Hello,

We survey sewers for water utilities and equip other crews too. We need a tethered inspection crawler with a camera that can be raised, 60 a year.

It works in round pipes of 300 to 600 mm bore. The camera must sit within 25 mm of the pipe's centre in any of them; the bore doesn't change during a run. It must look at least 120 degrees to either side and follow a joint round the pipe without stopping to unwind. If the raising gear is damaged, the same camera must still work on the crawler. It needs its own light.

We want at least 20 m/min, and 50 N of pull for the cable behind it. One person handles it at the manhole, so 15 kg at most without cable. It is lowered hanging by its head, which must bear 240 N. A stuck crawler is hauled back by its tether with 2 kN, up to 15 degrees out of level. It lives in sewage, grease and grit: IP68, at 10 m of water. A wheel must come off with one key.

Our reels stay. They have an 8 mm tether with aramid strands, an RS-485 pair, a video pair and 48 V: 110 W steadily, 4 A at peaks. Our street locators listen for 512 Hz.

Building one, without reel and console, should cost no more than 9,000 euros. Our works does sheet metal, welding, turning, milling and assembly. We buy castings, forgings, extrusions, mouldings, rubber, gears, springs, printed parts and populated circuit boards from regular suppliers.

Please send a design we can build from.

Regards,
Head of equipment

**Design reasoning**

**What a round pipe asks of wheels and camera**

The crawler stands on a curved floor. I choose 145 mm tyres, 210 mm wide over the wheels, tapering to 121 mm at their outer faces. In a 600 mm pipe they touch near the crest, and the pipe's centre lies 289 mm above the tyres' lowest line. In a 300 mm pipe they ride on the outer edge of the taper, and the centre is at 120 mm. The camera's axis must therefore travel from about 120 to 289 mm.

**Raising the camera without tilting it**

A single arm would be simplest, but swinging from level to 42 degrees for the 600 mm pipe would tip the camera by as much. Two parallel links a side keep it level. They are 233 mm between pivots and swing from 1 degree below level to 70 degrees, which moves the axis from 130 to 353 mm.

A motor would need another sealed drive that holds 240 N x 0.233 m = 56 N m. The bore is known before the run, so the crew can set the height by hand. The cost aim settles it: a rigidly locking gas spring with a release lever. Its 180 N on a 40 mm arm gives 7.2 N m with level links, against an estimated 6.5 N m from the head's weight. When the crawler hangs at the worst angle, the spring sees about 240 x 233 / 38 = 1,470 N of pull; locked, it holds 7,000 N.

The links are milled aluminium, 25 x 10 mm. They turn on stainless sleeves in acetal bushes, which suit water.

**Four driven wheels from an 80 mm hull**

Four motors of the chosen kind, one per wheel, are 108 mm long each. Two pairs end to end take 216 mm of the 240 mm bay and leave no room for the 52 mm board stack. I use one motor a side and a gear train along each side wall: 32, 40, 40, 40 and 32 teeth of module 1, which span the 152 mm wheelbase exactly. The sides run independently to steer.

The motors lie side by side. The gears start 23 mm from the centre plane, so two 24 mm motors would run into them; 22 mm motors fit. Each gives 50 mN m at 5,800 rpm. Through 88:1 at 68% that is 3 N m at 66 rpm, and 6 N m at the current limit. Both sides together pull 6 / 0.0725 = 83 N steadily.

If one rear wheel takes a whole side's peak, the teeth see 6 / 0.016 = 375 N. On a 6.3 mm face that is about 165 MPa at the root, so the gears are case-hardened steel.

**Keeping the water out**

The hull is one aluminium billet with 10 mm side walls and a screwed cover. A casting would save metal, but would need a pattern, leak testing and nearly all the same boring. At 60 a year and this cost aim, milling wins.

Hull and camera are filled with nitrogen at 0.5 bar, 1 bar at most. At 1 bar the cover lifts with 0.1 x 60 x 240 = 1,440 N, or 180 N on each of its eight M3 screws.

Each axle runs in a stainless cartridge with two bearings and two lip seals, back to back: one for gas, one for water. The seals run on a hardened sleeve. Sleeve and seals come out from the wheel's side without opening the hull.

**Seeing all round**

Pan and tilt would cover the view, but neither axis lies along the pipe, so neither alone can follow a joint round it. I use roll and pan: the barrel rolls without end through a slip ring, and the head pans 135 degrees each way.

The roll seal sets the roll torque. Two lips at an estimated 0.7 N/mm on a 40 mm neck, with friction of 0.1, drag 0.35 N m, and 0.53 N m from rest. The gearmotor gives 0.17 x 40/14 x 0.95 = 0.46 N m steadily and 0.65 N m at its limit. Pan has 0.15 N m against an estimated 0.03, or 0.09 from rest. Slipping rings at 0.7 and 0.25 N m protect both gearheads from knocks.

The camera plugs into a clamped socket on the lift. An equal socket on the nose is normally blanked; with the lift unscrewed, the camera goes there.

**Hauled by the tail**

The tether's aramid is potted in a cone, so a pull wedges it tighter. Its anchor swings 92 degrees each way on a 12 mm pin in a clevis. In double shear, a level pull of 2 kN puts 2,000 / (2 x 113) = 9 MPa on the pin. The clevis also takes pulls out of level, which saves a second hinge.

**Power, leads and light**

The motors take 2 x 36 x 1.1 = 79 W steadily, and the 12 V loads about 20 W. Towing turns the motors into generators; a chopper sends that energy to a resistor on the hull's floor. The 512 Hz coil is potted into an open pocket in the belly, where the metal screens it less than inside.

An orange lead loops from the tether's anchor to the tail plug, so the hinge can swing. A blue lead with a plug at each end hangs between cover and lift. One lamp above the camera and one below it have two LEDs each; the camera has four small lights of its own.

**Making sixty a year**

Housings, links and clamps are milled aluminium, and round parts are turned. Hooks and flat covers are laser-cut. Gears are hobbed. Lamp windows are milled from acrylic sheet, and one cable boot is printed in PA12. Only the tyres need a mould; they are cured onto their rims. Motors, bevel gears, bearings, seals, gas spring, slip ring, camera module and connectors are bought.

**Building and servicing it**

Coil, idlers and axle cartridges go into the hull first. The motors follow as one unit on their bulkhead and cradle, then the boards and the cover. Lift, carrier, camera, wheels and cable end go on outside. Each rim sits on two dowels under one central M6 screw.

**Against the brief**

- Bores of 300 to 600 mm: above the wheels, the rigid parts clear a 300 mm pipe by about 40 mm. The blue lead arcs above them and must be tried there.
- Camera within 25 mm of centre: met; 10 mm off at 300 mm, on centre at 600 mm.
- View of 120 degrees to each side: met, 135 degrees. Endless sweep: the slip ring allows it; the roll's start from rest, 0.65 N m against an estimated 0.53, is to be tested. The head has about 1.9 degrees of play each way, 1.4 in its hexagon and 0.5 in the gears.
- Camera without the lift: not met yet. It fits the nose socket, with its own lights, but the cover's lead socket is then open and still carries 12 V. The sealed M12 screw cap it needs isn't in the model yet and must be added.
- Light: to be tested.
- 20 m/min: met; 30 on the crest, 25 on the tyre's edge in a 300 mm pipe.
- 50 N of pull: the motors give 83 N, but a 12.5 kg crawler needs a grip of 0.41. To be tested on slime; if the tyres slip, they need another tread, or ballast up to 15 kg, which lowers that to 0.34.
- 15 kg: estimated at 12.5 kg. To be weighed.
- 240 N at the head: the spring's lock has nearly five times the load, but the 10 mm cross bar it pulls on sees up to 1,470 x 52 / 4 / 97 = 197 MPa, close to the yield of 304 steel; to be proof-tested with a stronger steel in that bar.
- 2 kN at the tether: to be tested. Pulled out of level, the hinge bushes see an estimated 100 MPa at their edges, of 120 allowed.
- IP68 at 10 m: to be tested, as is the seals' life in grease and grit. The lamp carrier has static seals only and no gas fill.
- Wheel off with one key: met; a 4 mm hexagon key undoes its only screw.
- Supply: about 100 W steadily before converter losses, of 110. Peaks come close to 4 A. Both are to be tested.
- Your reels: the anchor takes the 8 mm tether, and its RS-485 and video pairs reach the control board. Both signals are to be tried over a full reel.
- 512 Hz: coil fitted, range to be tested.
- 9,000 euros: not costed; the parts must be priced before release. The hand-set lift, two drive motors and a single kind of mould serve it.

Some weak spots stay open. There is no brake; only friction in the gearing holds the crawler. Please name your steepest sewer, which decides whether it needs one. Roll has little torque in hand from rest; if it sticks, the seal needs lighter lips. The orange loops lean on each other when the hinge swings left, and need a clip. Some plugs inside are alike and must be told apart by position until they are keyed.

The gravest: nothing here is assessed for explosive gas, and sewers can hold methane. That need is missed. The utilities must name the explosion zone of their sewers. Then the protection has to be worked out for motors, brake resistor, lamps and plugs, and for the lamp carrier, which has no gas fill. The model doesn't have any of it yet, and no crawler goes into a sewer before it is done and assessed.

design.py (build123d, millimetres) builds the pieces and their assembly, and ends with product, the parts list, where each made piece names the folder of its shop programs. Its other words: bodies: what moves as one, the first standing still; joins: how the copies of a body hold; joints: a tree, each at 0 in the pose drawn; stops: copies that meet at the end of a range; loops: pins that close a linkage; couples: gears, screws, belts and cables; rolls: how it runs on the floor; cables: drawn only; order: each copy with the way it comes from, and how far; show: about six seconds of the product at work; along: threaded on before the wire is fixed; yearly: how many are made in a year; spec: the ratings, loads, sizes and flows of such a product; drives: what moves each axis; tools: tool points with their payload. Part 1 of 4:

FILE: design.py
"""Tethered sewer inspection crawler with a folding lift and a pan-and-roll camera. It drives toward -y; +x is its left."""
from collections import namedtuple
from functools import cache
from math import acos, asin, atan2, cos, degrees, hypot, pi, radians, sin, sqrt, tan

from build123d import *

# ---- Body and cover
AXLE_Z, WHEELBASE = 72.5, 152
BODY_HALF, NOSE_Y, TAIL_Y, CORNER = 40, -108, 158, 7
SEAM_Z, LIP_Z, BEVEL_Z, BEVEL = 104, 110, 97, 30
BELLY_Z, BELLY_CHAMFER = 36, 14  # underside
CHIN = 17  # the bevel under the nose
COVER_FRONT, COVER_REAR, DECK_Z, DECK_HALF, SLOPE_Y = -100, 147, 121, 19, -57
COVER_SCREWS = [(s * 32.8, y) for s in (1, -1) for y in (-83, -20, 43, 106)]
COVER_SEAT_Z = 105.8
BAY_HALF, BAY_FRONT, BAY_REAR, BAY_R, FLOOR_Z = 30, -97, 143, 6.5, 48  # drive bay
CHANNEL_HALF, CHANNEL_FRONT, CHANNEL_REAR, CHANNEL_Z = 13, -85, 84, 47  # guides bulkhead and cradle
SPIGOT_Z, COVER_RING_Z, ROOF_Z = 99.3, 101.7, 109
GROOVE_WIDTH, GROOVE_DEPTH = 2, 1.15  # for O-rings of 1.5 cord
NOSE_AXIS_Z = 80
COIL_POCKET, COIL_DEPTH, COIL_WIRE_Y = (6, 76, 126), 9, 81  # half width, from and to; open to the belly
NOSE_HOOK_SCREWS, NOSE_HOOK_X = [(-39, 90), (-27, 90)], 43
TAIL_WAY = (5.8, -5.4, 3, 4)  # half width, floor and roof from the tail socket's axis, and radius: it passes the leads' plugs under the cover's O-ring
RESISTOR, RESISTOR_Y, RESISTOR_SCREW_Y = (15.8, 20.7, 5), 131.5, 136  # the brake resistor, TO-247, on the bay's floor between the standoffs
RESISTOR_PITCH, RESISTOR_LEAD_Z, RESISTOR_SLEEVE = 10.9, 2.6, (2.4, 5)  # its sleeved leads point forward

# ---- Wheel drives; stations are distances from the centre plane
AXLE_TEETH, IDLER_TEETH, MODULE, BACKLASH = 32, 40, 1, 0.08  # backlash in modules
BEVEL_TEETH, PINION_TEETH, BEVEL_FACE = 30, 15, 5
AXLE_END, GEAR_AT, GEAR_WIDTH = 17.3, 23, 6.3
BEARINGS_AT, SEALS_AT, SHAFT_SEAL = (31.5, 43.5), (52, 57), (16, 24, 5)  # the seals go in and come out from the wheel's side
IDLER_BEARING, IDLER_BEARING_AT, IDLER_SHANK, IDLER_PRESS, IDLER_LAND = (10, 19, 5), 24.3, 8, 0.03, 3  # the pin's pressed land keeps it from turning
IDLER_RING_SEAT = (10.4, 2.1)  # diameter and depth, from outside
AXLE_TIP, AXLE_WASHER, AXLE_CLIP = 13.2, 1.5, (8, 16, 1)  # DIN 6799: groove, outside and thickness
KEY_AT, KEY_LENGTH, KEY, KEYWAY, KEYWAY_TO = AXLE_END + 0.3, 12, 3, 3.05, 6.4  # DIN 6885 B key
AXLE_THREAD, IDLER_PIN_THREAD = 12, 7.4  # depths
CARTRIDGE_D, CARTRIDGE_FLANGE, CARTRIDGE_END, CARTRIDGE_PCD, CARTRIDGE_RING_AT = 34, 52, 62, 44, 36
HEX_AT, HEX_END, HEX_FLATS = 63, 74, 10
TRACK_FLANGE, TRACK_END, TRACK_RING_AT = 62.5, 64, 56  # the seals' hard track; its flange keeps grit off them and carries the hub
HUB_D, HUB_AT, HUB_FACE, HUB_RING_AT, HUB_BOSS, DOWEL_R = 69, 48, 67, 54, 24, 22
RIM_D, RIM_OPENING, RIM_AT, WHEEL_FACE, DISH_AT, RETAINER_AT, RETAINER_FACE = 92, 88, 63, 105, 78, 75, 80
RIM_DRAINS, RETAINER_HOLES = (3, 35.5, 10), (8, 21, 0)  # count, radius, first angle
TYRE_D, TYRE_AT, TYRE_FACE, BAND_D, CREST_AT, RIBS, RIB_WIDTH = 145, -40, -0.6, 142, -25, 26, 9  # stations from the rim's face
MOTOR_X, MOTOR_D, MOTOR_FACE, MOTOR_LENGTH, MOTOR_PCD, ENCODER_D = 11.3, 22, -49, 108, 17, 16
PLATE, PLATE_HALF, PLATE_TOP, FOOT_TOP, CRADLE_Y = 6, 22.7, 88, 54, 45
BULKHEAD, MOTOR_WEB, PINION_BEARING = 10.5, 3, (12, 21, 5)  # the bearing takes the teeth's force off the gearhead
BULKHEAD_SCREWS, CRADLE_SCREWS = [(s * 7, -76) for s in (1, -1)], [(s * 7, 69) for s in (1, -1)]
AXLE_YS = (-WHEELBASE / 2, WHEELBASE / 2)
IDLER_YS = (-IDLER_TEETH * MODULE, 0, IDLER_TEETH * MODULE)
WHEELS = [(s, y) for s in (1, -1) for y in AXLE_YS]
IDLERS = [(s, y) for s in (1, -1) for y in IDLER_YS]

# ---- Boards
BOARD, BOARD_WIDTH = 1.6, 44
DRIVE_BOARD_Y, DRIVE_BOARD_LENGTH, DRIVE_BOARD_HOLES = -2, 108, [(x, y) for x in (18, -18) for y in (-50, 50)]
STACK_Y, STACK_LENGTH, STACK_HOLES, STANDOFFS = 112, 52, [(x, y) for x in (14, -14) for y in (-16, 16)], (8, 20)
PLINTH, PLINTH_Y, PLINTH_Z, HEAT_PAD = (17, 4.5), 105.5, 53, 3.5  # half sizes; it takes the heat of the power board's converter
TETHER_NOTCH = (-9.5, -0.5, 13)  # from, to and floor: the tether's plug lies in the power board's rear edge
TETHER_HEADER, FEED_HEADER, DRIVE_HEADER = (-6.5, 4.1, 2), (0, -17.1, 3), (-6, 45.1, 2)  # pin 1 and ways of the side-entry 48 V headers; the feed's first way is empty, as a key
HEADER_PITCH, HEADER_AXIS, HEADER_PEG, HEADER_REACH = 3, 2.2, 4.32, 16.6  # Micro-Fit 3.0: the wires' height, and from the pins to the peg and to the mated plug's back
LAMP_BOARD, LAMP_BOARD_HOLES, LED_X = (33, 18), [(0, 5.5), (0, -5.5)], 9
CAMERA_BOARD_D, CAMERA_BOARD_FLAT, CAMERA_BOARD_HOLES, CAMERA_STANDOFF = 38, 17, [(-8, 12), (-8, -12)], 5  # the slip ring's lead passes the flat

# ---- Lift; points are (y, z)
FRONT_PIVOT, PIVOT_STEP, STRUT_PIVOT = (78, 135), (12, 40), (57, 141)
LINK_LENGTH, LINK_WIDTH, LINK_THICK, LINK_X, BAR_AT, LIFT_ANGLE = 233, 25, 10, 26.1, 180, 68.5
CHEEK_X, BASE_HALF, BASE_FRONT, BASE_TOP, FOOT_Z, SKIRT_Z = 25, 31, 49, 191, 122, 116
SEAT_HALF, SEAT_SLOPE = 20.5, 30  # the base's underside follows the cover
SLOT_HALF, SLOT_Z, SLOT_REAR, EYE_HALF = 15, 152, 102, 7
DECK_SOCKET_Y, DECK_WELL, DRAIN = 88, 21, 3  # the lift's lead is plugged into the cover, in a well of the base that drains forward
LEAD_PLUG_END = 64  # from its socket's seat
PIVOT_BUSH_BORE = 8.1  # 0.1 of play once pressed in, of which the soaked acetal takes 0.03
BASE_SLOPE = (86, 169)  # the y where it starts, the z where it ends
BASE_SCREWS, BASE_SEAT_Z = [(s * 12, y) for s in (1, -1) for y in (112, 136)], 160
SLEEVE_SEAT, SIDE_PIN_END, STRUT_D, STRUT_TUBE = 37.2, 47, 28, (16, 120)
STRUT_SEAT, STRUT_SHOULDER = 16, 25  # ISO 7379 shoulder screw
RELEASE_PIVOT, RELEASE_LENGTH, RELEASE_ANGLE = (-5, -16), 40, 8  # the gas spring's release lever, from its upper eye
RELEASE_CRANK, RELEASE_PADDLE = (15, 21), (9, 23)  # from and to, along the lever and across it: the lowered lift's lead passes beside the paddle
REAR_PIVOT = (FRONT_PIVOT[0] + PIVOT_STEP[0], FRONT_PIVOT[1] + PIVOT_STEP[1])

# ---- Camera sockets and carrier, from the socket's pad: y up, z forward
BLOCK_HALF, BLOCK_HEIGHT, BLOCK_LENGTH, FLANGE_D, FLANGE = 31, 52, 29, 48, 8
SOCKET_D, SOCKET_DEPTH, PLUG_D, PLUG_END, NECK_D, SOCKET_RING_AT, PLUG_RING_AT = 38, 11, 32, -5.7, 40, -5.5, -2.5
SADDLE_EARS = FLANGE - 0.2
SOCKET_FLOOR, FLANGE_FLAT = PLUG_END - 0.3, 22.5  # the flat clocks the socket in its saddle
INSERT_D, INSERT_KEYWAY = 16, (2, 8.9)  # width and reach; a rib clocks each insert
GUIDE_R, GUIDE_PIN, GUIDE_SEAT, GUIDE_HOLE = 10, (2, 10), 3, (2.2, 7.2)  # the socket's pin enters the camera 3 before the contacts meet
SADDLE_SCREWS, SADDLE_SEAT = [(s * 24, -18.5) for s in (1, -1)], 23.8
CLAMP_SCREWS, CLAMP_SEAT, CLAMP_DIMPLE = [(s * 25, 19) for s in (1, -1)], 20, (4.5, 13)
CARRIER_HALF, CARRIER_R, CARRIER_BACK, LAMP_FACE, SHOULDER = 91.5, 10, -40, -15, 55
CARRIER_SLOT = 11  # half the gap between its cheeks
CARRIER_PIVOTS = [(1, -47.5), (1 + PIVOT_STEP[1], -47.5 - PIVOT_STEP[0])]
LAMP_Y, LAMP_FLOOR, WINDOW, WINDOW_SCREWS = 74, -23, 7, [(s * 24, y) for s in (1, -1) for y in (61.5, 84)]
WINDOW_SLEEVE = (4.5, 3.2, 4)  # takes the screw's force past the acrylic
DUCT_Z, PORT_SCREW_X, PORT_PLATE, LEAD_PLUG_Y = -31, 12, 2.5, 64
HOOK_X, HOOK_THICK, HOOK_SCREW, HOOK_DOWEL = 43, 5, (42, -28), (33, -22.5)

# ---- Camera, in the same frame
BARREL_D, BARREL_AT, BARREL_BORE_END, TIP_AT, TIP_D = 58, 41.5, 87.5, 152, 40
PAN_AT, FORK_HALF, FORK_ROOT, FORK_BEVEL = 127, 17, 97.5, (75, 15.7)
ARM_FLAT, ARM_COVER_SPAN, GEAR_ROOF, ARM_PANEL = 22.5, (49, 140), 25.8, (3.5, 74, 96, 28.3)  # panel: half width, from, to and floor
GEAR_ROOM, ARM_GROOVE, ARM_CORD = (10.3, 52), (0.3, 1.6, 0.9), 1.2  # the room's radius and start; the groove's land, width and depth
ARM_SCREWS, ARM_SEAT = [(s * 14, z) for s in (1, -1) for z in (57, 75, 128)], 23.9
TIP_LED, TIP_LED_Y = (20, 5.6), 20.8
WIRE_X, WIRE_Y, WIRE_SPAN = 8.4, 20.3, (75, 130)  # ways of a tip lamp's two wires
HEAD_D, HEAD_HALF, HEAD_FRONT, HEAD_REAR, LENS_AT = 57, 16.6, 26, -24, 20
HEAD_LED, HEAD_LED_ANGLE, HEAD_WIRE = (13, 26), 46, (3.5, 4)
TIP_LEDGE, TIP_LEDGE_AT, TIP_LED_FLOOR = 0.7, 143.1, 141.2  # each window stands on a ledge, clear of its LED
HEAD_LEDGE, HEAD_LEDGE_AT, HEAD_LED_FLOOR = 1, 22.5, 20.5
LED_THICK, BEDDING = 1.7, 0.3  # the soft bedding round a window gives 9% over 45 K
LED_WIRE, TIP_WIRE_HOLE, HEAD_WIRE_HOLE, POTTED = 0.7, 1.5, 2, 8  # solid wires, potted: a broken window lets no water into the camera
FINE_MODULE, SUN_TEETH, ROLL_TEETH, ROLL_SHIFT, PAN_TEETH = 0.5, 40, 14, 0.25, 38
PLUG_FACE, ROLL_BEARING, ROLL_BEARINGS_AT, ROLL_SEAL = 46.5, (12, 24, 6), (10.5, 36.5), (40, 46, 6)
NECK_END, NECK_BORE = 48.5, 36.6  # the plug's neck reaches past the seal's inner lip and round the roll pinion
SEAL_RETAINER, SEAL_SCREW_PCD, SEAL_THREAD = (56, 40.8, 2), 50.8, 4.8  # outside, bore and thickness; it bears the fill's 41 N on the seal
SPINDLE_END, SPINDLE_BORE, DRUM_D, DRUM_AT, DRUM_END, DRUM_RECESS, SPINDLE_SCREWS = 7.8, 6, 41, 52, 66, (22, 57), (55.5, 62.5)
HOLDER_THREAD, INSERT_END, HOLDER_RING_AT, HOLDER_WEB, SLIP_RING_SIZE = 26, -0.7, 4.5, (6, 7.3), (7.9, 17, 4)  # slip ring: case, length and rotor
SLIP_RING_SEAT = (8, 17.2)  # its case is bedded in silicone, and pulls out with the holder
SMALL_MOTOR, SMALL_MOTOR_PITCH, SMALL_SHAFT, MOTOR_WALL, MOTOR_SLOT = (12, 10, 32.5), 9, 7, 2, (20, 10.6)  # N20 gearmotor with its encoder
PAN_BEARING, PAN_FLANGE, PAN_GEAR_AT, PAN_GEAR_WIDTH, PAN_MOTOR_AT = (8, 12, 2.5), (13.2, 0.6), 23, 2.3, 18.3
PAN_GLAND, PAN_LAND, PAN_CORD, BACKUP = (11.1, 2), 8.3, 1.78, 0.3  # an X-ring, shut in between the arm's land and a washer on the bearing
TRUNNION_END, TRUNNION_BORE, PAN_HEX, TRUNNION_SEAT, TRUNNION_RING_AT, SPOOL_D = 11.3, 3.5, 6, (7.6, 13.8), 15.2, 9.5  # seat: diameter and floor
PAN_HEX_PLAY = 0.08  # across the flats, so that the ground land alone centres a trunnion in the head
ROLL_GEARS_AT, ROLL_GEAR_WIDTH, SUN_BORE, PINION_BORE = 47, 3, 14.4, 3.05
ROLL_CLUTCH, PAN_CLUTCH = (17, 18.5, 3.5), (6, 7.5, PAN_GEAR_WIDTH)  # tolerance rings that slip under a knock: bore, outside and width
CAMERA_VALVE_AT, HEAD_LEAD, LEAD_COIL = 33.5, 0.9, (5.7, 9.3, 2.5)  # the head's two leads lie side by side in a clock spring: radii and turns
PAN_STOP_R, PAN_STOP_ANGLE, PAN_STOP_SLOT = 5, 136, (2.4, 1.6)  # a pin in the idler runs in an arc slot
ROLL_MOTOR_X, ROLL_MOTOR_AT = FINE_MODULE * (SUN_TEETH + ROLL_TEETH) / 2, DRUM_AT + MOTOR_WALL
SEAL_RETAINER_AT, PAN_BEARING_AT, PAN_GEAR_TOP = BARREL_AT - SEAL_RETAINER[2], ARM_FLAT - PAN_BEARING[2], PAN_GEAR_AT + PAN_GEAR_WIDTH
PAN_GLAND_AT = PAN_BEARING_AT - BACKUP - PAN_GLAND[1]
PAN_IDLER_Z, PAN_MOTOR_Z = PAN_AT - FINE_MODULE * PAN_TEETH, PAN_AT - 2 * FINE_MODULE * PAN_TEETH

# ---- Cable end, from its hinge: y rearward
HINGE_Y, HINGE_Z, HINGE_ANGLE = 234, 55, 32  # the lead's cone swings past behind the bend in which the lead leaves the tail plug
HINGE_PIN, HINGE_BUSH, HINGE_CLIP, CLEVIS_ROOT, CLEVIS_GAP, CLEVIS_HALF = 12, (14, 8), (9, 18.5, 1.1), 13.5, 8.7, 15.7  # the clip is DIN 6799; gap and height are halves
LUG_SCREWS, LUG_HALF, LUG_FLANGE, LUG_FILLET = [(x, z) for x in (23, -23) for z in (9, -9)], 29, 8, 4.5
HINGE_BUSH_BORE = 12.1  # 0.1 of play once pressed in; the bronze bears 120 MPa, and the tether's pull puts 100 on its edges
TAIL_SOCKET_Z, VALVE = 96, (22, 88)
ANCHOR_HALF, ANCHOR_THICK, ANCHOR_END, CONE_Y, SCALLOP = 13, 8.5, 68, 42, (16, 40.5, 11, 3.3)  # scallop: x, y, diameter and floor
SPLICE_ROOM, SPLICE_DEPTHS, JACKET_END = (10, 31, 57), {1: 2.5, -1: 6.5}, 53  # half width, from and to; in the upper and lower plate
ANCHOR_SCREWS, BARREL_SCREWS = [(s * 8, y) for s in (1, -1) for y in (17, 27)], [(s * 8.5, 62.5) for s in (1, -1)]
CABLE_BARREL_D, CABLE_BARREL_SPAN = 42, (56, 109)
POTTING_CONE = [(8.5, ANCHOR_END), (5.5, 83), (5.5, 84)]  # the tether's aramid is splayed and potted in a cone that its pull wedges
SPRING_D, SPRING_WIRE, SPRING_PITCH, SPRING_TURNS, SPRING_AT = 28, 2.2, 7.5, 11.5, 99
SPRING_END = (2.4, 1.5)  # pitch and turns of its closed end
SLEEVE_D, SLEEVE_PATH, TETHER_D = 19, [(0, 87, 0), (0, 207, 0), (266, 270, -44)], 8

# ---- Standard sizes
PITCH = {1.6: 0.35, 2: 0.4, 3: 0.5, 4: 0.7, 5: 0.8, 6: 1, 14: 1}
PRESS, BEARING_PRESS, SHAFT_PRESS, BUSH_PRESS = 0.02, 0.01, 0.006, 0.04  # interference of dowels, outer and inner rings, and bushes and lip seals
SLIDE = 0.01  # play of a bearing's other ring: only one of the two is tight
CLEARANCE = {1.6: 1.8, 2: 2.2, 3: 3.4, 4: 4.5, 5: 5.5, 6: 6.6}
X, Y, Z = Vector(1, 0, 0), Vector(0, 1, 0), Vector(0, 0, 1)
CUT, KEEP = Mode.SUBTRACT, Mode.INTERSECT
Via = namedtuple("Via", "u v")


# ======== Sketches and features

def outline(corners, axis="z", at=0):
    """A face square to an axis, through corners (u, v). A third number rounds a corner, or chamfers it if negative; an arc passes through a Via."""
    point = {"x": lambda c: Vector(at, c[0], c[1]), "y": lambda c: Vector(c[0], at, c[1]), "z": lambda c: Vector(c[0], c[1], at)}[axis]
    path = []
    for before, corner, after in zip(corners[-1:] + corners[:-1], corners, corners[1:] + corners[:1]):
        here = point(corner)
        if len(corner) == 2:
            path.append((here, isinstance(corner, Via)))
            continue
        back, on, size = (point(before) - here).normalized(), (point(after) - here).normalized(), corner[2]
        half = acos(back.dot(on)) / 2
        leg = size / tan(half) if size > 0 else -size
        crown = [(here + (back + on).normalized() * (size / sin(half) - size), True)] if size > 0 else []
        path += [(here + back * leg, False), *crown, (here + on * leg, False)]
    edges = []
    for (a, a_via), (b, b_via), (c, _) in zip(path, path[1:] + path[:1], path[2:] + path[:2]):
        if not a_via and (a - b).length > 1e-6:
            edges.append(Edge.make_three_point_arc(a, b, c) if b_via else Edge.make_line(a, b))
    return Face(Wire(edges))


def pad(corners, axis, start, end, mode=Mode.ADD):
    """Extrudes an outline along an axis from start to end."""
    extrude(outline(corners, axis, start), abs(end - start), dir={"x": X, "y": Y, "z": Z}[axis] * (1 if end > start else -1), mode=mode)


def spin(corners, mode=Mode.ADD):
    """Revolves a half section (radius, z) about z."""
    revolve(outline(corners, "y"), Axis.Z, mode=mode)


def box(u0, u1, v0, v1, radius=0):
    return [(u, v, radius) if radius else (u, v) for u, v in ((u0, v0), (u1, v0), (u1, v1), (u0, v1))]


def mirrored(half):
    """A whole outline from its half at positive u."""
    return half + [Via(-c[0], c[1]) if isinstance(c, Via) else (-c[0], *c[1:]) for c in reversed(half)]


def ring(count, radius, start=0):
    return [(radius * cos(radians(start + 360 * k / count)), radius * sin(radians(start + 360 * k / count))) for k in range(count)]


def hexagon(flats):
    return ring(6, flats / sqrt(3), 30)


def groove(radius, at, depth=GROOVE_DEPTH, width=GROOVE_WIDTH):
    """The corners of a groove in an outside diameter, going up z."""
    return [(radius, at - width / 2), (radius - depth, at - width / 2), (radius - depth, at + width / 2), (radius, at + width / 2)]


def hole(at, along, *steps, point=False, lead=0):
    """A hole of steps (diameter, depth), with a drill's point and a lead-in chamfer if asked."""
    corners, top = [(0, 0)], 0
    for d, depth in steps:
        corners += [(d / 2 + lead, 0), (d / 2, lead)] if lead and not top else [(d / 2, top)]
        corners.append((d / 2, depth))
        top = depth
    corners.append((0, top + point * steps[-1][0] / 2 * tan(radians(20))))
    revolve(facing(at, along) * outline(corners, "y"), Axis(at, along), mode=CUT)


def tapped(at, along, size, depth, *before):
    """A blind thread, drilled two pitches deeper; before: the steps above it."""
    hole(at, along, *before, (size, depth), (round(size - PITCH[size], 2), depth + 2 * PITCH[size]), point=True)


def countersunk(at, along, size, depth):
    """A clearance hole for an ISO 10642 screw."""
    hole(at, along, (CLEARANCE[size], depth), lead=(2.24 * size - CLEARANCE[size]) / 2 + 0.05)


def facing(at, way):
    return Location(Plane(at, z_dir=way))


def flank(module, teeth, shift, backlash):
    """Radii and half angles of an involute tooth of 20 degrees, from root to tip."""
    pitch, pressure = module * teeth / 2, radians(20)
    base, root, tip = pitch * cos(pressure), pitch - module * (1.25 - shift), pitch + module * (1 + shift)
    involute = lambda angle: tan(angle) - angle
    thickness = module * (pi / 2 + 2 * shift * tan(pressure)) - backlash
    half = lambda r: thickness / 2 / pitch + involute(pressure) - involute(acos(min(base / r, 1)))
    low = max(base, root)
    return [(r, half(r)) for r in ([root] if root < base else []) + [low, (low + tip) / 2, tip]]


def spur(module, teeth, shift=0):
    """The outline of a spur gear with a tooth on +x."""
    rows, corners = flank(module, teeth, shift, BACKLASH * module), []
    for k in range(teeth):
        side = lambda way: [(Via if row is rows[-2] else lambda *p: p)(row[0] * cos(a := 2 * pi * k / teeth + way * row[1]), row[0] * sin(a)) for row in rows]
        corners += side(-1) + side(1)[::-1]
    return corners


def bevel(teeth, mate, apex, front, back):
    """A straight bevel gear whose cones meet at z = apex, with a gap on +x. back: the corners behind its teeth."""
    cone = atan2(teeth, mate)
    slant, virtual = MODULE * hypot(teeth, mate) / 2, teeth / cos(cone)
    at = lambda up, part=1: ((slant * sin(cone) + up * cos(cone)) * part, apex + (slant * cos(cone) - up * sin(cone)) * part)
    toe = 1 - BEVEL_FACE / slant
    spin([(0, front), (at(-1.3, toe)[0], front), at(MODULE, toe), at(MODULE), at(-1.6), *back])
    pitch = MODULE * virtual / 2
    rows = [(r * sin(pi / virtual - a), r * cos(pi / virtual - a) - pitch) for r, a in flank(MODULE, virtual, 0, 0.14)]
    rows.append((rows[-1][0] + 0.15, rows[-1][1] + 0.3))
    gap = [(-w, up) for w, up in reversed(rows)] + rows
    cutter = Solid.make_loft([Wire.make_polygon([(at(up, part)[0], w * part, at(up, part)[1]) for w, up in gap]) for part in (toe - 0.12, 1.05)], True)
    with PolarLocations(0, teeth):
        add(cutter, mode=CUT)


def d_cut(d):
    """The outline of a motor's shaft, with a flat 0.5 deep toward +y."""
    return [(sqrt(d * 0.5 - 0.25), d / 2 - 0.5), Via(0, -d / 2), (-sqrt(d * 0.5 - 0.25), d / 2 - 0.5)]


def keyed_bore(start, end):
    hole((0, 0, start), Z, (10, end - start))
    pad(box(0, KEYWAY_TO, -KEYWAY / 2, KEYWAY / 2), "z", start, end, CUT)


# ======== Body

def socket_seat(place):
    """The bore and the two threads that take a camera socket and its saddle."""
    way = Plane(place).z_dir * -1
    hole(place.position, way, (SOCKET_D, SOCKET_DEPTH + 1), lead=0.6)
    for x, y in SADDLE_SCREWS:
        tapped((place * Pos(x, y)).position, way, 5, 7.4)


def coil_outline(inset):
    half, start, end = COIL_POCKET
    return box(inset - half, half - inset, start + inset, end - inset, 4.5 - inset)


def make_body():
    with BuildPart() as body:
        top_half = BODY_HALF - (LIP_Z - BEVEL_Z) * tan(radians(BEVEL))
        pad(mirrored([(BODY_HALF, BELLY_Z, -BELLY_CHAMFER), (BODY_HALF, BEVEL_Z), (top_half, LIP_Z)]), "y", NOSE_Y, TAIL_Y)
        pad(box(-BODY_HALF, BODY_HALF, NOSE_Y, TAIL_Y, -CORNER), "z", BELLY_Z, LIP_Z, KEEP)
        pad([(NOSE_Y, LIP_Z - 3), (NOSE_Y + 3, LIP_Z), (NOSE_Y, LIP_Z)], "x", -BODY_HALF, BODY_HALF, CUT)
        pad([(NOSE_Y, BELLY_Z + CHIN), (NOSE_Y + CHIN, BELLY_Z), (NOSE_Y, BELLY_Z)], "x", -BODY_HALF, BODY_HALF, CUT)
        pad(box(-BODY_HALF, BODY_HALF, COVER_FRONT - 0.2, COVER_REAR + 0.2), "z", SEAM_Z, LIP_Z, CUT)
        pad(box(-BAY_HALF, BAY_HALF, BAY_FRONT, BAY_REAR, BAY_R), "z", FLOOR_Z, SEAM_Z, CUT)
        chamfer(body.faces().filter_by(Axis.Z).filter_by_position(Axis.Z, SEAM_Z - 0.1, SEAM_Z + 0.1)[0].inner_wires()[0].edges(), 0.4)
        pad(box(-CHANNEL_HALF, CHANNEL_HALF, CHANNEL_FRONT, CHANNEL_REAR, BAY_R), "z", CHANNEL_Z, FLOOR_Z, CUT)
        pad(box(-PLINTH[0], PLINTH[0], PLINTH_Y - PLINTH[1], PLINTH_Y + PLINTH[1], 3), "z", FLOOR_Z, PLINTH_Z)
        pad(coil_outline(0), "z", BELLY_Z, BELLY_Z + COIL_DEPTH, CUT)
        hole((0, COIL_WIRE_Y, CHANNEL_Z), -Z, (2.5, 3))
        for x, y in COVER_SCREWS:
            tapped((x, y, SEAM_Z), -Z, 3, 7.2)
        for x, y in BULKHEAD_SCREWS + CRADLE_SCREWS:
            tapped((x, y, CHANNEL_Z), -Z, 4, 6.2)
        for x, y in STACK_HOLES:
            tapped((x, STACK_Y + y, FLOOR_Z), -Z, 3, 7)
        for s, y in WHEELS:
            hole((s * BODY_HALF, y, AXLE_Z), X * -s, (CARTRIDGE_D, BODY_HALF - BEARINGS_AT[0] + 0.1), (24, BODY_HALF - BAY_HALF + 0.5), lead=0.6)
            for u, v in ring(4, CARTRIDGE_PCD / 2, 45):
                tapped((s * BODY_HALF, y + u, AXLE_Z + v), X * -s, 3, 7)
        for s, y in IDLERS:
            hole((s * BODY_HALF, y, AXLE_Z), X * -s, IDLER_RING_SEAT, (IDLER_SHANK, BODY_HALF - BAY_HALF), lead=0.4)
        for s in (1, -1):
            for y, z in NOSE_HOOK_SCREWS:
                tapped((s * BODY_HALF, y, z), X * -s, 4, 6.1)
        for x, z in LUG_SCREWS:
            tapped((x, TAIL_Y, HINGE_Z + z), -Y, 6, 9.6)
        tapped((0, RESISTOR_SCREW_Y, FLOOR_Z), -Z, 3, 7)
        socket_seat(NOSE)
        hole((0, TAIL_Y, TAIL_SOCKET_Z), -Y, (14, 8.5), (13, 10.5))  # tail socket M14 x 1; it stops short of the wall that the cover seals on
        half, floor, roof, radius = TAIL_WAY
        pad(box(-half, half, TAIL_SOCKET_Z + floor, TAIL_SOCKET_Z + roof, radius), "y", BAY_REAR, TAIL_Y, CUT)
        hole((VALVE[0], TAIL_Y, VALVE[1]), -Y, (5, TAIL_Y - BAY_REAR))  # fill valve M5
    return body.part


def bay_outline(inset):
    return box(inset - BAY_HALF, BAY_HALF - inset, BAY_FRONT + inset, BAY_REAR - inset, BAY_R - inset)


def make_cover():
    with BuildPart() as cover:
        edge = BODY_HALF - (SEAM_Z - BEVEL_Z) * tan(radians(BEVEL))
        pad(mirrored([(edge, SEAM_Z), (34.5, 107.5), Via(30.2, 111.8), (27, 117), (DECK_HALF, DECK_Z)]), "y", COVER_FRONT, COVER_REAR)
        pad([(COVER_FRONT, LIP_Z), (SLOPE_Y, DECK_Z), (COVER_FRONT, DECK_Z)], "x", -BODY_HALF, BODY_HALF, CUT)
        pad(bay_outline(0.06), "z", SPIGOT_Z, COVER_RING_Z - GROOVE_WIDTH / 2)
        pad(bay_outline(GROOVE_DEPTH), "z", SPIGOT_Z, SEAM_Z)
        pad(bay_outline(0.06), "z", COVER_RING_Z + GROOVE_WIDTH / 2, SEAM_Z)
        pad(box(-26, 26, -80, BAY_REAR - 4, BAY_R), "z", SPIGOT_Z, ROOF_Z, CUT)
        for x, y in COVER_SCREWS:
            hole((x, y, DECK_Z), -Z, (6, DECK_Z - COVER_SEAT_Z), (CLEARANCE[3], DECK_Z - SEAM_Z))
        for x, y in BASE_SCREWS:
            tapped((x, y, DECK_Z), -Z, 5, 7.3)
        hole((0, DECK_SOCKET_Y, DECK_Z), -Z, (14, DECK_Z - ROOF_Z))  # lead socket M14 x 1
    return cover.part


def make_bulkhead():
    with BuildPart() as bulkhead:
        half, face, (_, seat, width) = CHANNEL_HALF - 0.05, MOTOR_FACE - BULKHEAD, PINION_BEARING
        pad(box(-PLATE_HALF, PLATE_HALF, FLOOR_Z + 0.5, PLATE_TOP), "y", face, MOTOR_FACE)
        pad(mirrored([(half, CHANNEL_FRONT, BAY_R + 0.5), (half, MOTOR_FACE)]), "z", CHANNEL_Z, FOOT_TOP)
        for x, y in BULKHEAD_SCREWS:
            hole((x, y, FOOT_TOP), -Z, (CLEARANCE[4], FOOT_TOP - CHANNEL_Z))
        for s in (1, -1):
            hole((s * MOTOR_X, face, AXLE_Z), Y, (seat + SLIDE, width), (16, BULKHEAD - MOTOR_WEB), (12, BULKHEAD))
            for u, v in ring(3, MOTOR_PCD / 2, 90):
                hole((s * MOTOR_X + u, face, AXLE_Z + v), Y, (3.9, BULKHEAD - MOTOR_WEB), (CLEARANCE[2], BULKHEAD))
            tapped((s * DRIVE_BOARD_HOLES[0][0], MOTOR_FACE - PLATE / 2, PLATE_TOP), -Z, 3, 5.4)
    return bulkhead.part


def make_cradle():
    with BuildPart() as cradle:
        half = CHANNEL_HALF - 0.05
        pad(box(-PLATE_HALF, PLATE_HALF, FLOOR_Z + 0.5, PLATE_TOP), "y", CRADLE_Y, CRADLE_Y + PLATE)
        pad(mirrored([(half, CRADLE_Y), (half, CHANNEL_REAR - 8, BAY_R + 0.5)]), "z", CHANNEL_Z, FOOT_TOP)
        for x, y in CRADLE_SCREWS:
            hole((x, y, FOOT_TOP), -Z, (CLEARANCE[4], FOOT_TOP - CHANNEL_Z))
        for s in (1, -1):
            hole((s * MOTOR_X, CRADLE_Y, AXLE_Z), Y, (ENCODER_D + 0.2, PLATE), lead=0.3)
            tapped((s * DRIVE_BOARD_HOLES[0][0], CRADLE_Y + PLATE / 2, PLATE_TOP), -Z, 3, 5.4)
    return cradle.part


def nose_hook_plate(corners, thickness):
    pad(corners, "z", 0, thickness)
    for y, z in NOSE_HOOK_SCREWS:
        hole((y, z, 0), Z, (CLEARANCE[4], thickness))


def make_nose_hook():
    with BuildPart() as hook:
        nose_hook_plate([(-21, 84, 3), (-21, 96, 3), (-45, 98, 3), (-45, 117, 2.5), (-36, 117, 1), (-33, 110, 1), (-17, 113.5, 2), (-34, 124, 10), (-60, 126, 9), (-58, 96, 6), (-46, 84, 4)], 4)
    return hook.part


def make_hook_shim():
    with BuildPart() as shim:
        nose_hook_plate(box(-45, -21, 84, 96, 3), NOSE_HOOK_X - BODY_HALF)
    return shim.part


# ======== Wheel drives, about z

def make_cartridge():
    with BuildPart() as cartridge:
        start, r, flange = BEARINGS_AT[0] + 0.1, CARTRIDGE_D / 2, BODY_HALF + 4
        seat, seal_seat = (28 + SLIDE) / 2, SHAFT_SEAL[1] / 2
        spin([(seat, start, -0.3), (r - 0.02, start, -0.5), *groove(r - 0.02, CARTRIDGE_RING_AT), (r - 0.02, BODY_HALF), (CARTRIDGE_FLANGE / 2, BODY_HALF, -0.3), (CARTRIDGE_FLANGE / 2, flange, -0.5),
              (r, flange), (r, CARTRIDGE_END, -0.5), (seal_seat, CARTRIDGE_END, -0.6), (seal_seat, BEARINGS_AT[1] + 8), (seat, BEARINGS_AT[1] + 8)])
        for x, y in ring(4, CARTRIDGE_PCD / 2, 45):
            hole((x, y, flange), -Z, (CLEARANCE[3], 4))
    return cartridge.part


def axle_blank(over=0):
    step, r, shank, seat_end = BEARINGS_AT[0] + 0.3, 6 + SHAFT_PRESS / 2 + over, 5.985, BEARINGS_AT[1] + 8
    clip = groove(4.99, AXLE_END - AXLE_WASHER - 0.05 - AXLE_CLIP[2] / 2, 4.99 - AXLE_CLIP[0] / 2, AXLE_CLIP[2] + 0.05)
    return [(0, AXLE_TIP), (4.99, AXLE_TIP, -0.5), *clip, (4.99, step), (r, step, -0.3), (r, BEARINGS_AT[0] + 8), (7.5, BEARINGS_AT[0] + 8), (7.5, BEARINGS_AT[1]), (r, BEARINGS_AT[1]),
            (r, seat_end - 0.3), (shank, seat_end), *groove(shank, TRACK_RING_AT, 0.785, 1.4), (shank, HEX_END, -0.8), (0, HEX_END)]


def make_axle():
    with BuildPart() as axle:
        spin(axle_blank())
        extrude(outline(box(-8, 8, -8, 8), "z", HEX_AT) - outline(hexagon(HEX_FLATS - 0.05), "z", HEX_AT), HEX_END - HEX_AT, dir=Z, mode=CUT)
        pad(box(-KEY / 2, KEY / 2, KEY_AT - KEY / 2, KEY_AT + KEY_LENGTH + KEY / 2, KEY / 2), "x", 3.2, 6, CUT)
        tapped((0, 0, HEX_END), -Z, 6, AXLE_THREAD)
    return axle.part


def seal_track_blank(over=0):
    start, bore, r = BEARINGS_AT[1] + 8, 6 - over, SHAFT_SEAL[0] / 2 + over
    return [(bore, start, -0.4 - over), (r - 0.4 - over, start), (r, start + 1.1), (r, TRACK_FLANGE, 0.5), (SHAFT_SEAL[1] / 2, TRACK_FLANGE, -0.3), (SHAFT_SEAL[1] / 2, TRACK_END, -0.3), (bore, TRACK_END)]


def make_seal_track():
    with BuildPart() as track:  # a wear sleeve with a 20 degree lead-in for the lips
        spin(seal_track_blank())
    return track.part


def axle_gear_hub(bore=0):
    top = GEAR_AT + GEAR_WIDTH
    return [(12, top), (8, top, 0.6), (8, BEARINGS_AT[0]), (bore / 2, BEARINGS_AT[0]), (bore / 2, GEAR_AT), (12, GEAR_AT)]


def make_axle_gear():
    with BuildPart() as gear:
        pad(spur(MODULE, AXLE_TEETH), "z", GEAR_AT, GEAR_AT + GEAR_WIDTH)
        spin(axle_gear_hub())
        keyed_bore(GEAR_AT, BEARINGS_AT[0])
    return gear.part


def make_idler_gear():
    with BuildPart() as gear:
        pad(spur(MODULE, IDLER_TEETH), "z", GEAR_AT, GEAR_AT + GEAR_WIDTH)
        hole((0, 0, GEAR_AT + GEAR_WIDTH), -Z, (IDLER_BEARING[1] - BEARING_PRESS, IDLER_BEARING[2]), (IDLER_BEARING[1] - 2, GEAR_WIDTH), lead=0.3)
    return gear.part


def make_idler_pin():
    with BuildPart() as pin:  # its screw draws the land into the wall
        journal, land, pilot = (IDLER_BEARING[0] - SLIDE) / 2, (IDLER_SHANK + IDLER_PRESS) / 2, IDLER_SHANK / 2 - 0.01
        shoulder, end = BAY_HALF - 0.1, BODY_HALF - 0.3
        spin([(0, GEAR_AT + 0.1), (6.3, GEAR_AT + 0.1), (6.3, IDLER_BEARING_AT), (journal, IDLER_BEARING_AT), (journal, shoulder, -0.3), (land, shoulder), (land, BAY_HALF + IDLER_LAND),
              (pilot, BAY_HALF + IDLER_LAND + 0.3), (pilot, end, -0.4), (0, end)])
        tapped((0, 0, end), -Z, 4, IDLER_PIN_THREAD)
    return pin.part


def bush(outside, bore, start, end, edge=0):
    with BuildPart() as piece:
        spin(box(bore / 2, outside / 2, start, end, -edge))
    return piece.part


def make_idler_shim():
    return bush(12.6, IDLER_BEARING[0] + 0.1, IDLER_BEARING_AT + IDLER_BEARING[2], BAY_HALF)


def make_end_washer():
    return bush(15, 4.2, 0, 1.5)  # shuts the idler ring's seat


def make_axle_spacer():
    with BuildPart() as spacer:  # takes the bevel wheel's place on a rear axle
        spin(box(0, 8, AXLE_END, GEAR_AT, -0.3))
        keyed_bore(AXLE_END, GEAR_AT)
    return spacer.part


def make_hub():
    with BuildPart() as hub:
        r, boss = HUB_D / 2, HUB_BOSS / 2 - 0.03
        spin([(28, HUB_AT, -0.5), (r, HUB_AT, -0.8), *groove(r, HUB_RING_AT, 2.5, 5), (r, HUB_FACE, -0.5), (boss, HUB_FACE), (boss, RETAINER_AT - 0.5, -0.6), (0, RETAINER_AT - 0.5),
              (0, TRACK_END), (18, TRACK_END), (18, 56, -0.5), (28, 56)])
        pad(hexagon(HEX_FLATS), "z", TRACK_END, RETAINER_AT, CUT)
        for x, y in ring(2, DOWEL_R):
            hole((x, y, HUB_FACE), -Z, (5 - PRESS, HUB_FACE - 56))
    return hub.part


@cache
def make_rim():
    with BuildPart() as rim:
        r, boss = RIM_D / 2, HUB_BOSS / 2
        spin([(39.5, RIM_AT, -0.5), (r, RIM_AT, -0.5), (r, WHEEL_FACE, 0.5), (RIM_OPENING / 2, WHEEL_FACE, 1), (RIM_OPENING / 2 - 1, DISH_AT, 1.5), (28, DISH_AT, -0.5), (28, RETAINER_AT),
              (boss, RETAINER_AT), (boss, HUB_FACE, -0.6), (39.5, HUB_FACE)])
        for x, y in ring(2, DOWEL_R):
            hole((x, y, RETAINER_AT), -Z, (5.1, RETAINER_AT - HUB_FACE))
        for x, y in ring(*RIM_DRAINS):
            hole((x, y, DISH_AT), -Z, (6, DISH_AT - HUB_FACE))
    return rim.part


@cache
def make_tyre():
    with BuildPart() as tyre:
        band, crest, half = BAND_D / 2, TYRE_D / 2, RIB_WIDTH / 2
        spin([(RIM_D / 2, TYRE_AT), (band, TYRE_AT, 1), (band, -33, 1), (66, -30.5, 1), (64, -18, 12), (53, TYRE_FACE), (RIM_D / 2, TYRE_FACE)])
        stations = [(-34, band - 3, half - 1), (-30, band + 0.5, half), (CREST_AT, crest, half), (-19, crest - 1.5, half), (-11, 67, half - 0.3), (TYRE_FACE, 60.5, half - 1)]
        rib = Solid.make_loft([outline([(50, -w - 1), (top - w, -w), Via(top, 0), (top - w, w), (50, w + 1)], "z", z).outer_wire() for z, top, w in stations], True)
        with PolarLocations(0, RIBS):
            add(rib)
    return tyre.part


def make_wheel_retainer():
    with BuildPart() as retainer:
        spin([(0, RETAINER_AT), (26, RETAINER_AT, -0.3), (26, DISH_AT - 0.3, -0.5), (24, DISH_AT - 0.3), (24, DISH_AT + 0.5, -0.3), (17, DISH_AT + 0.5), (17, RETAINER_FACE, -0.6), (0, RETAINER_FACE)])
        countersunk((0, 0, RETAINER_FACE), -Z, 6, RETAINER_FACE - RETAINER_AT)
        for x, y in ring(*RETAINER_HOLES):
            hole((x, y, DISH_AT + 0.5), -Z, (2.5, 1.5), point=True)
    return retainer.part


# ======== Camera sockets

def make_socket():
    with BuildPart() as socket:
        r, mouth = SOCKET_D / 2 - 0.03, PLUG_D / 2 + 0.5  # the plug's O-ring passes the set screw's hole untouched
        spin([(INSERT_D / 2, -SOCKET_DEPTH), (r, -SOCKET_DEPTH, -0.6), *groove(r, SOCKET_RING_AT), (r, 0), (FLANGE_D / 2, 0, -0.3), (FLANGE_D / 2, FLANGE, -0.5), (mouth, FLANGE, -0.3), (mouth, 1.2), (PLUG_D / 2, 0),
              (PLUG_D / 2, SOCKET_FLOOR), (INSERT_D / 2, SOCKET_FLOOR)])
        pad(box(-FLANGE_D / 2, FLANGE_D / 2, -FLANGE_D / 2, -FLANGE_FLAT), "z", 0, FLANGE, CUT)
        width, reach = INSERT_KEYWAY
        pad(box(0, reach, -width / 2, width / 2), "z", -SOCKET_DEPTH, SOCKET_FLOOR, CUT)
        hole((0, GUIDE_R, SOCKET_FLOOR), -Z, (GUIDE_PIN[0] - PRESS, GUIDE_SEAT + 0.6), point=True)
        hole((0, FLANGE_D / 2, FLANGE / 2), -Y, (4, 10))
    return socket.part


def make_saddle():
    with BuildPart() as saddle:
        pad(box(-BLOCK_HALF, BLOCK_HALF, -BLOCK_HEIGHT / 2, -0.8), "z", 0, BLOCK_LENGTH)
        pad(box(-BLOCK_HALF, BLOCK_HALF, -0.8, 11), "z", 0, SADDLE_EARS)
        r, flat = FLANGE_D / 2 + 0.1, FLANGE_FLAT + 0.1
        pad([(sqrt(r ** 2 - flat ** 2), -flat), Via(0, r), (-sqrt(r ** 2 - flat ** 2), -flat)], "z", 0, FLANGE, CUT)
        hole((0, 0, 0), Z, (NECK_D, BLOCK_LENGTH))
        for x, y in SADDLE_SCREWS:
            hole((x, y, BLOCK_LENGTH), -Z, (10, BLOCK_LENGTH - SADDLE_SEAT), (CLEARANCE[5], BLOCK_LENGTH), lead=0.3)
        for x, z in CLAMP_SCREWS:
            tapped((x, -0.8, z), -Y, 5, 10.5)
    return saddle.part

def make_clamp():
    with BuildPart() as clamp:
        pad(box(-BLOCK_HALF, BLOCK_HALF, 0, BLOCK_HEIGHT / 2), "z", FLANGE + 1, BLOCK_LENGTH)
        hole((0, 0, 0), Z, (NECK_D, BLOCK_LENGTH))
        for x, z in CLAMP_SCREWS:
            hole((x, BLOCK_HEIGHT / 2, z), -Y, (10, BLOCK_HEIGHT / 2 - CLAMP_SEAT), (CLEARANCE[5], BLOCK_HEIGHT / 2), lead=0.3)
        hole((0, BLOCK_HEIGHT / 2, CLAMP_DIMPLE[1]), -Y, (CLAMP_DIMPLE[0], 0.5), point=True)
    return clamp.part


def plug_spigot():
    """The corners that the camera's plug and the blank plug share."""
    r = PLUG_D / 2 - 0.03
    return [(r, PLUG_END, -0.6), *groove(r, PLUG_RING_AT), (r, FLANGE), (NECK_D / 2 - 0.02, FLANGE, -0.4)]


def make_blank_plug():
    with BuildPart() as plug:
        spin([(0, 22), (12, 22), (12, PLUG_END, -0.4), *plug_spigot(), (NECK_D / 2 - 0.02, BLOCK_LENGTH), (16.3, 34, 3), (16.3, 42, 2), (0, 42)])
    return plug.part


# ======== Lift

def pivot_seat(at, along, through=0):
    """The pilot and thread of a pivot sleeve."""
    if through:
        hole(at, along, (8, 2.1), (5, through))
    else:
        tapped(at, along, 5, 9.2, (8, 2.1))


def make_lift_base():
    with BuildPart() as base:
        pad([(BASE_FRONT, SKIRT_Z), (BASE_FRONT, BASE_TOP, 2), (BASE_SLOPE[0], BASE_TOP), (COVER_REAR, BASE_SLOPE[1]), (COVER_REAR, SKIRT_Z)], "x", -BASE_HALF, BASE_HALF)
        pad(mirrored([(SEAT_HALF + (DECK_Z - SKIRT_Z) / tan(radians(SEAT_SLOPE)), SKIRT_Z), (SEAT_HALF, DECK_Z)]), "y", BASE_FRONT, COVER_REAR, CUT)
        for s in (1, -1):
            pad([(40, FOOT_Z), (100, FOOT_Z, 4.5), (100, 158), (103.5, 166, 10), (103.5, 200), (40, 200)], "x", s * CHEEK_X, s * BASE_HALF, CUT)
            pivot_seat((s * CHEEK_X, *FRONT_PIVOT), X * -s)
            pivot_seat((s * CHEEK_X, *REAR_PIVOT), X * -s, CHEEK_X - SLOT_HALF)
        pad(mirrored([(SLOT_HALF, 40), (SLOT_HALF, SLOT_REAR, 6.5)]), "z", SLOT_Z, BASE_TOP, CUT)
        pad(mirrored([(EYE_HALF, 40), (EYE_HALF, 72, 5.5)]), "z", SKIRT_Z, SLOT_Z, CUT)
        pilot = CHEEK_X - STRUT_SEAT + STRUT_SHOULDER
        hole((CHEEK_X, *STRUT_PIVOT), -X, (13.5, CHEEK_X - STRUT_SEAT), (8, pilot), (6, pilot + 12.6), (5, pilot + 14.6))
        for x, y in BASE_SCREWS:
            hole((x, y, BASE_TOP), -Z, (9.5, BASE_TOP - BASE_SEAT_Z), (CLEARANCE[5], BASE_TOP - DECK_Z))
        hole((0, DECK_SOCKET_Y, DECK_Z), Z, (DECK_WELL, SLOT_Z - DECK_Z))
        pad(box(-DRAIN, DRAIN, STRUT_PIVOT[0], DECK_SOCKET_Y), "z", DECK_Z, DECK_Z + DRAIN, CUT)
    return base.part


def make_link():
    with BuildPart() as link:
        r = LINK_WIDTH / 2
        pad(box(-r, LINK_LENGTH + r, -r, r, r), "z", 0, LINK_THICK)
        chamfer(link.edges().group_by(Axis.Z)[-1], 0.6)
        for x in (0, LINK_LENGTH):
            hole((x, 0, 0), Z, (10, LINK_THICK))
        hole((BAR_AT, 0, 0), Z, (CLEARANCE[6], LINK_THICK))
    return link.part


def make_pivot_sleeve():
    with BuildPart() as sleeve:
        under = LINK_X + LINK_THICK + 0.15
        spin([(2.6, CHEEK_X - 2.1), (3.98, CHEEK_X - 2.1, -0.3), (3.98, under), (9, under), (9, 38.5, 1), (5.5, 38.5, -0.4), (5.5, SLEEVE_SEAT), (2.6, SLEEVE_SEAT)])
    return sleeve.part


def make_cross_bar():
    with BuildPart() as bar:
        spin([(0, -LINK_X), (4.98, -LINK_X, -0.4), (4.98, LINK_X, -0.4), (0, LINK_X)])
        for s in (1, -1):
            tapped((0, 0, s * LINK_X), Z * -s, 6, 12)
    return bar.part


def make_side_pin():
    with BuildPart() as pin:
        start = LINK_X + LINK_THICK
        spin([(3.2, start), (6, start, -0.3), (6, 43.5), (9.5, 43.5), (9.5, 45, -0.3), (6, 45), (6, SIDE_PIN_END, -0.3), (3.2, SIDE_PIN_END)])
    return pin.part


def make_eye_spacer():
    return bush(14, 10.1, 6.1, LINK_X - 0.1, 0.3)


# ======== Carrier

def lamp_outline(grow):
    """The edge of a lamp's pocket, grown all round."""
    return mirrored([(7.3 + grow, 59.9 - grow, 3 + grow), (7.3 + grow, 64.4 - grow), (17.3 + grow, 64.4 - grow, 4 + grow), (17.3 + grow, 83.6 + grow, 4 + grow)])


def make_carrier():
    with BuildPart() as carrier:
        pad(mirrored([(CARRIER_HALF, CARRIER_BACK), (CARRIER_HALF, LAMP_FACE), (SHOULDER, LAMP_FACE), (SHOULDER, -8), (SHOULDER - 4 * sqrt(3), -4), (26.5, -4), (26.5, 0)]), "x", -BLOCK_HALF, BLOCK_HALF)
        pad(box(-BLOCK_HALF, BLOCK_HALF, -CARRIER_HALF, CARRIER_HALF, CARRIER_R), "z", CARRIER_BACK, 0, KEEP)
        pad([(-12, CARRIER_BACK), (-12, -57, 9), (30, -72, 12), (53, -72, 12), (53, CARRIER_BACK)], "x", -CHEEK_X, CHEEK_X)
        pad(box(-CARRIER_SLOT, CARRIER_SLOT, -20, 60), "z", -80, CARRIER_BACK, CUT)
        (y, z), r, lean = CARRIER_PIVOTS[0], LINK_WIDTH / 2 + 0.5, radians(LIFT_TOP + 1)
        flank_y, flank_z = y - r * cos(lean), z + r * sin(lean)
        for s in (1, -1):
            pad([(y + r, -80), (y + r, z), Via(y, z + r), (flank_y, flank_z), (flank_y - 50 * sin(lean), flank_z - 50 * cos(lean))], "x", s * CHEEK_X, s * BLOCK_HALF, CUT)
            for pivot in CARRIER_PIVOTS:
                pivot_seat((s * CHEEK_X, *pivot), X * -s)
            tapped((s * BLOCK_HALF, *HOOK_SCREW), X * -s, 6, 10)
            hole((s * BLOCK_HALF, *HOOK_DOWEL), X * -s, (3.1, 5), point=True)
            pad([(c[0], s * c[1], *c[2:]) for c in lamp_outline(0)], "z", LAMP_FLOOR, LAMP_FACE, CUT)
            pad([(c[0], s * c[1], *c[2:]) for c in lamp_outline(2.3)], "z", LAMP_FACE - 1.2, LAMP_FACE, CUT)
            hole((0, s * CARRIER_HALF, DUCT_Z), Y * -s, (11, GROOVE_DEPTH), (8, CARRIER_HALF - 10))  # wire duct
            hole((0, s * 62.3, LAMP_FLOOR), -Z, (4, LAMP_FLOOR - DUCT_Z))
            for x in (PORT_SCREW_X, -PORT_SCREW_X):
                tapped((x, s * CARRIER_HALF, DUCT_Z), Y * -s, 3, 6.5)
            for x, y_screw in LAMP_BOARD_HOLES:
                hole((x, s * LAMP_Y + y_screw, LAMP_FLOOR), -Z, (2, LAMP_FLOOR - DUCT_Z))
            for x, y_screw in WINDOW_SCREWS:
                tapped((x, s * y_screw, LAMP_FACE), -Z, 3, 7)
        socket_seat(Location())
        hole((0, 0, 0), -Z, (25, 35))  # wiring chamber
        hole((0, LEAD_PLUG_Y, CARRIER_BACK), Z, (14, 7), (13, 9))  # lead socket M14 x 1
    return carrier.part


def make_lamp_window():
    with BuildPart() as window:
        pad(mirrored([(BLOCK_HALF - 0.5, SHOULDER + 0.3, 7), (BLOCK_HALF - 0.5, CARRIER_HALF - 0.5, CARRIER_R - 0.5)]), "z", LAMP_FACE, LAMP_FACE + WINDOW)
        chamfer(window.edges().group_by(Axis.Z)[-1], 0.8)
        for x, y in WINDOW_SCREWS:
            hole((x, y, LAMP_FACE + WINDOW), -Z, (6, WINDOW - WINDOW_SLEEVE[2] + 0.05), (WINDOW_SLEEVE[0] + 0.1, WINDOW))
    return window.part


def make_lamp_gasket():
    with BuildPart() as gasket:
        pad(lamp_outline(2.1), "z", 0, 1.5)
        pad(lamp_outline(0), "z", 0, 1.5, CUT)
    return gasket.part


def make_port_plate():
    with BuildPart() as plate:
        pad(box(-17, 17, -7, 7, 5), "z", 0, PORT_PLATE)
        for x in (PORT_SCREW_X, -PORT_SCREW_X):
            countersunk((x, 0, PORT_PLATE), -Z, 3, PORT_PLATE)
    return plate.part


def hook_holes(thickness, dowel):
    hole((*HOOK_SCREW, 0), Z, (CLEARANCE[6], thickness))
    hole((*HOOK_DOWEL, 0), Z, (dowel, thickness))


def make_hook_block():
    with BuildPart() as block:
        pad(box(28, 48, -35, -14, 1), "z", 0, HOOK_X - BLOCK_HALF)
        hook_holes(HOOK_X - BLOCK_HALF, 3 - PRESS)
    return block.part


def make_head_hook():
    with BuildPart() as hook:
        pad([(23, -33, 2), (48, -38, 2), (49, -27, 4), (54, -15, 4), (75, -12, 3), (74, -23, 1), (66, -27, 1), (71, -41, 2), (84, -20, 12), (87, 2, 8), (59, 2, 3), (48, -11, 8), (29, -13, 2)], "z", 0, HOOK_THICK)
        hook_holes(HOOK_THICK, 3.1)
    return hook.part


def make_plug_boot():
    with BuildPart() as boot:
        oval = lambda plane, a, b: Wire([Edge.make_ellipse(a, b, plane)])
        add(Solid.make_loft([oval(Plane((x, y, -104), X, Y), a, b) for x, y, a, b in ((0, 54, 9.5, 9.5), (0, 58, 11, 11), (0, 64, 11, 11), (0, 71, 8.5, 9), (0, 76, 2.5, 3))]))
        way = Vector(-68, 0, -19).normalized()
        rows = ((4, 61, 5, 3.5), (23, 61.5, 9, 3.8), (41, 62.5, 14, 4.2), (51, 58.5, 14, 8), (63, 59, 10, 5.5), (73, 59.5, 3, 2))
        add(Solid.make_loft([oval(Plane(Vector(-2, y, -101) + way * s, Y.cross(way), way), a, b) for s, y, a, b in rows], True))
        hole((0, LEAD_PLUG_Y, -90), -Z, (14.2, 14), (8.6, 30))
    return boot.part


# ======== Camera

def make_camera_plug():
    with BuildPart() as plug:  # hard anodised, as the roll seal runs on its neck
        r, bore, wall, mouth = NECK_D / 2 - 0.02, (ROLL_BEARING[1] - BEARING_PRESS) / 2, ROLL_BEARINGS_AT[1] + ROLL_BEARING[2], HOLDER_THREAD / 2
        spin([(mouth, PLUG_END), *plug_spigot(), (r, NECK_END - 1.1), (r - 0.4, NECK_END), (NECK_BORE / 2, NECK_END), (NECK_BORE / 2, PLUG_FACE), (ROLL_CLUTCH[1] / 2, PLUG_FACE, -0.3),
              (ROLL_CLUTCH[1] / 2, wall), (bore, wall), (bore, INSERT_END + 2, -0.6), (mouth + 0.2, INSERT_END + 2), (mouth + 0.2, INSERT_END), (mouth, INSERT_END)])
        hole((0, -NECK_D / 2, CAMERA_VALVE_AT), Y, (9, 1), (5, 10))  # fill valve M5
    return plug.part


def sun_gear_blank(r):
    start, top, hub = PLUG_FACE - ROLL_CLUTCH[2] - 0.1, ROLL_GEARS_AT + ROLL_GEAR_WIDTH, ROLL_CLUTCH[0] / 2
    return [(SUN_BORE / 2, start), (hub, start, -0.3), (hub, ROLL_GEARS_AT), (r, ROLL_GEARS_AT), (r, top), (SUN_BORE / 2, top)]


def make_sun_gear():
    with BuildPart() as gear:
        pad(spur(FINE_MODULE, SUN_TEETH, -ROLL_SHIFT), "z", ROLL_GEARS_AT, ROLL_GEARS_AT + ROLL_GEAR_WIDTH)
        spin(sun_gear_blank(9))
        hole((0, 0, ROLL_GEARS_AT), Z, (SUN_BORE, ROLL_GEAR_WIDTH))
    return gear.part


def make_roll_pinion():
    with BuildPart() as gear:  # bonded to the gearmotor's D shaft
        pad(spur(FINE_MODULE, ROLL_TEETH, ROLL_SHIFT), "z", ROLL_GEARS_AT, ROLL_GEARS_AT + ROLL_GEAR_WIDTH)
        pad(d_cut(PINION_BORE), "z", ROLL_GEARS_AT, ROLL_GEARS_AT + ROLL_GEAR_WIDTH, CUT)
    return gear.part


def make_pan_pinion():
    with BuildPart() as gear:
        pad(spur(FINE_MODULE, PAN_TEETH), "z", PAN_GEAR_AT, PAN_GEAR_TOP)
        hole((0, 0, PAN_GEAR_AT), Z, (PAN_CLUTCH[1], PAN_GEAR_WIDTH), lead=0.2)
    return gear.part


def clutch_hub_blank():
    start, r = ARM_FLAT + 0.1, PAN_CLUTCH[0] / 2
    return [(0, start), (r + 1.4, start), (r + 1.4, PAN_GEAR_AT), (r, PAN_GEAR_AT), (r, PAN_GEAR_TOP, -0.2), (0, PAN_GEAR_TOP)]


def make_clutch_hub():
    with BuildPart() as hub:  # bonded to the gearmotor's D shaft
        spin(clutch_hub_blank())
        pad(d_cut(PINION_BORE), "z", ARM_FLAT, PAN_GEAR_TOP, CUT)
    return hub.part


PAN_STOP = ring(1, PAN_STOP_R, -180 / PAN_TEETH)[0]


def make_pan_idler():
    with BuildPart() as idler:
        pad(spur(FINE_MODULE, PAN_TEETH), "z", PAN_GEAR_AT, PAN_GEAR_AT + PAN_GEAR_WIDTH)
        spin(box(0, 3, ARM_FLAT + 0.05, PAN_GEAR_AT + 1))
        hole((0, 0, ARM_FLAT), Z, (3.05, 4))
        hole((*PAN_STOP, PAN_GEAR_AT), Z, (2 - PRESS, PAN_GEAR_WIDTH))
    return idler.part


def trunnion_blank(head, over=0):
    """head: the corners (radius, z) from the bearing's shoulder to the bore."""
    (seat, floor), r = TRUNNION_SEAT, (PAN_BEARING[0] - SLIDE) / 2 + over
    land = seat / 2 - 0.015 + over
    return [(TRUNNION_BORE / 2, TRUNNION_END, -0.4), (land, TRUNNION_END, -0.7), *groove(land, TRUNNION_RING_AT, land - 3, 1.4), (land, HEAD_HALF), (r, HEAD_HALF + 0.6), (r, ARM_FLAT), (SPOOL_D / 2, ARM_FLAT), *head]


def trunnion(head):
    """It slides through bearing and seal into the head, and lies captive under the arm's cover."""
    spin(trunnion_blank(head))
    extrude(outline(box(-5, 5, -5, 5), "z", TRUNNION_END) - outline(hexagon(PAN_HEX - PAN_HEX_PLAY), "z", TRUNNION_END), TRUNNION_SEAT[1] - TRUNNION_END, dir=Z, mode=CUT)


def pan_shaft_head(r):
    return [(SPOOL_D / 2, PAN_GEAR_AT), (r, PAN_GEAR_AT), (r, PAN_GEAR_TOP), (TRUNNION_BORE / 2, PAN_GEAR_TOP)]


SPOOL = [(SPOOL_D / 2, PAN_GEAR_TOP, -0.3), (TRUNNION_BORE / 2, PAN_GEAR_TOP, -1.5)]
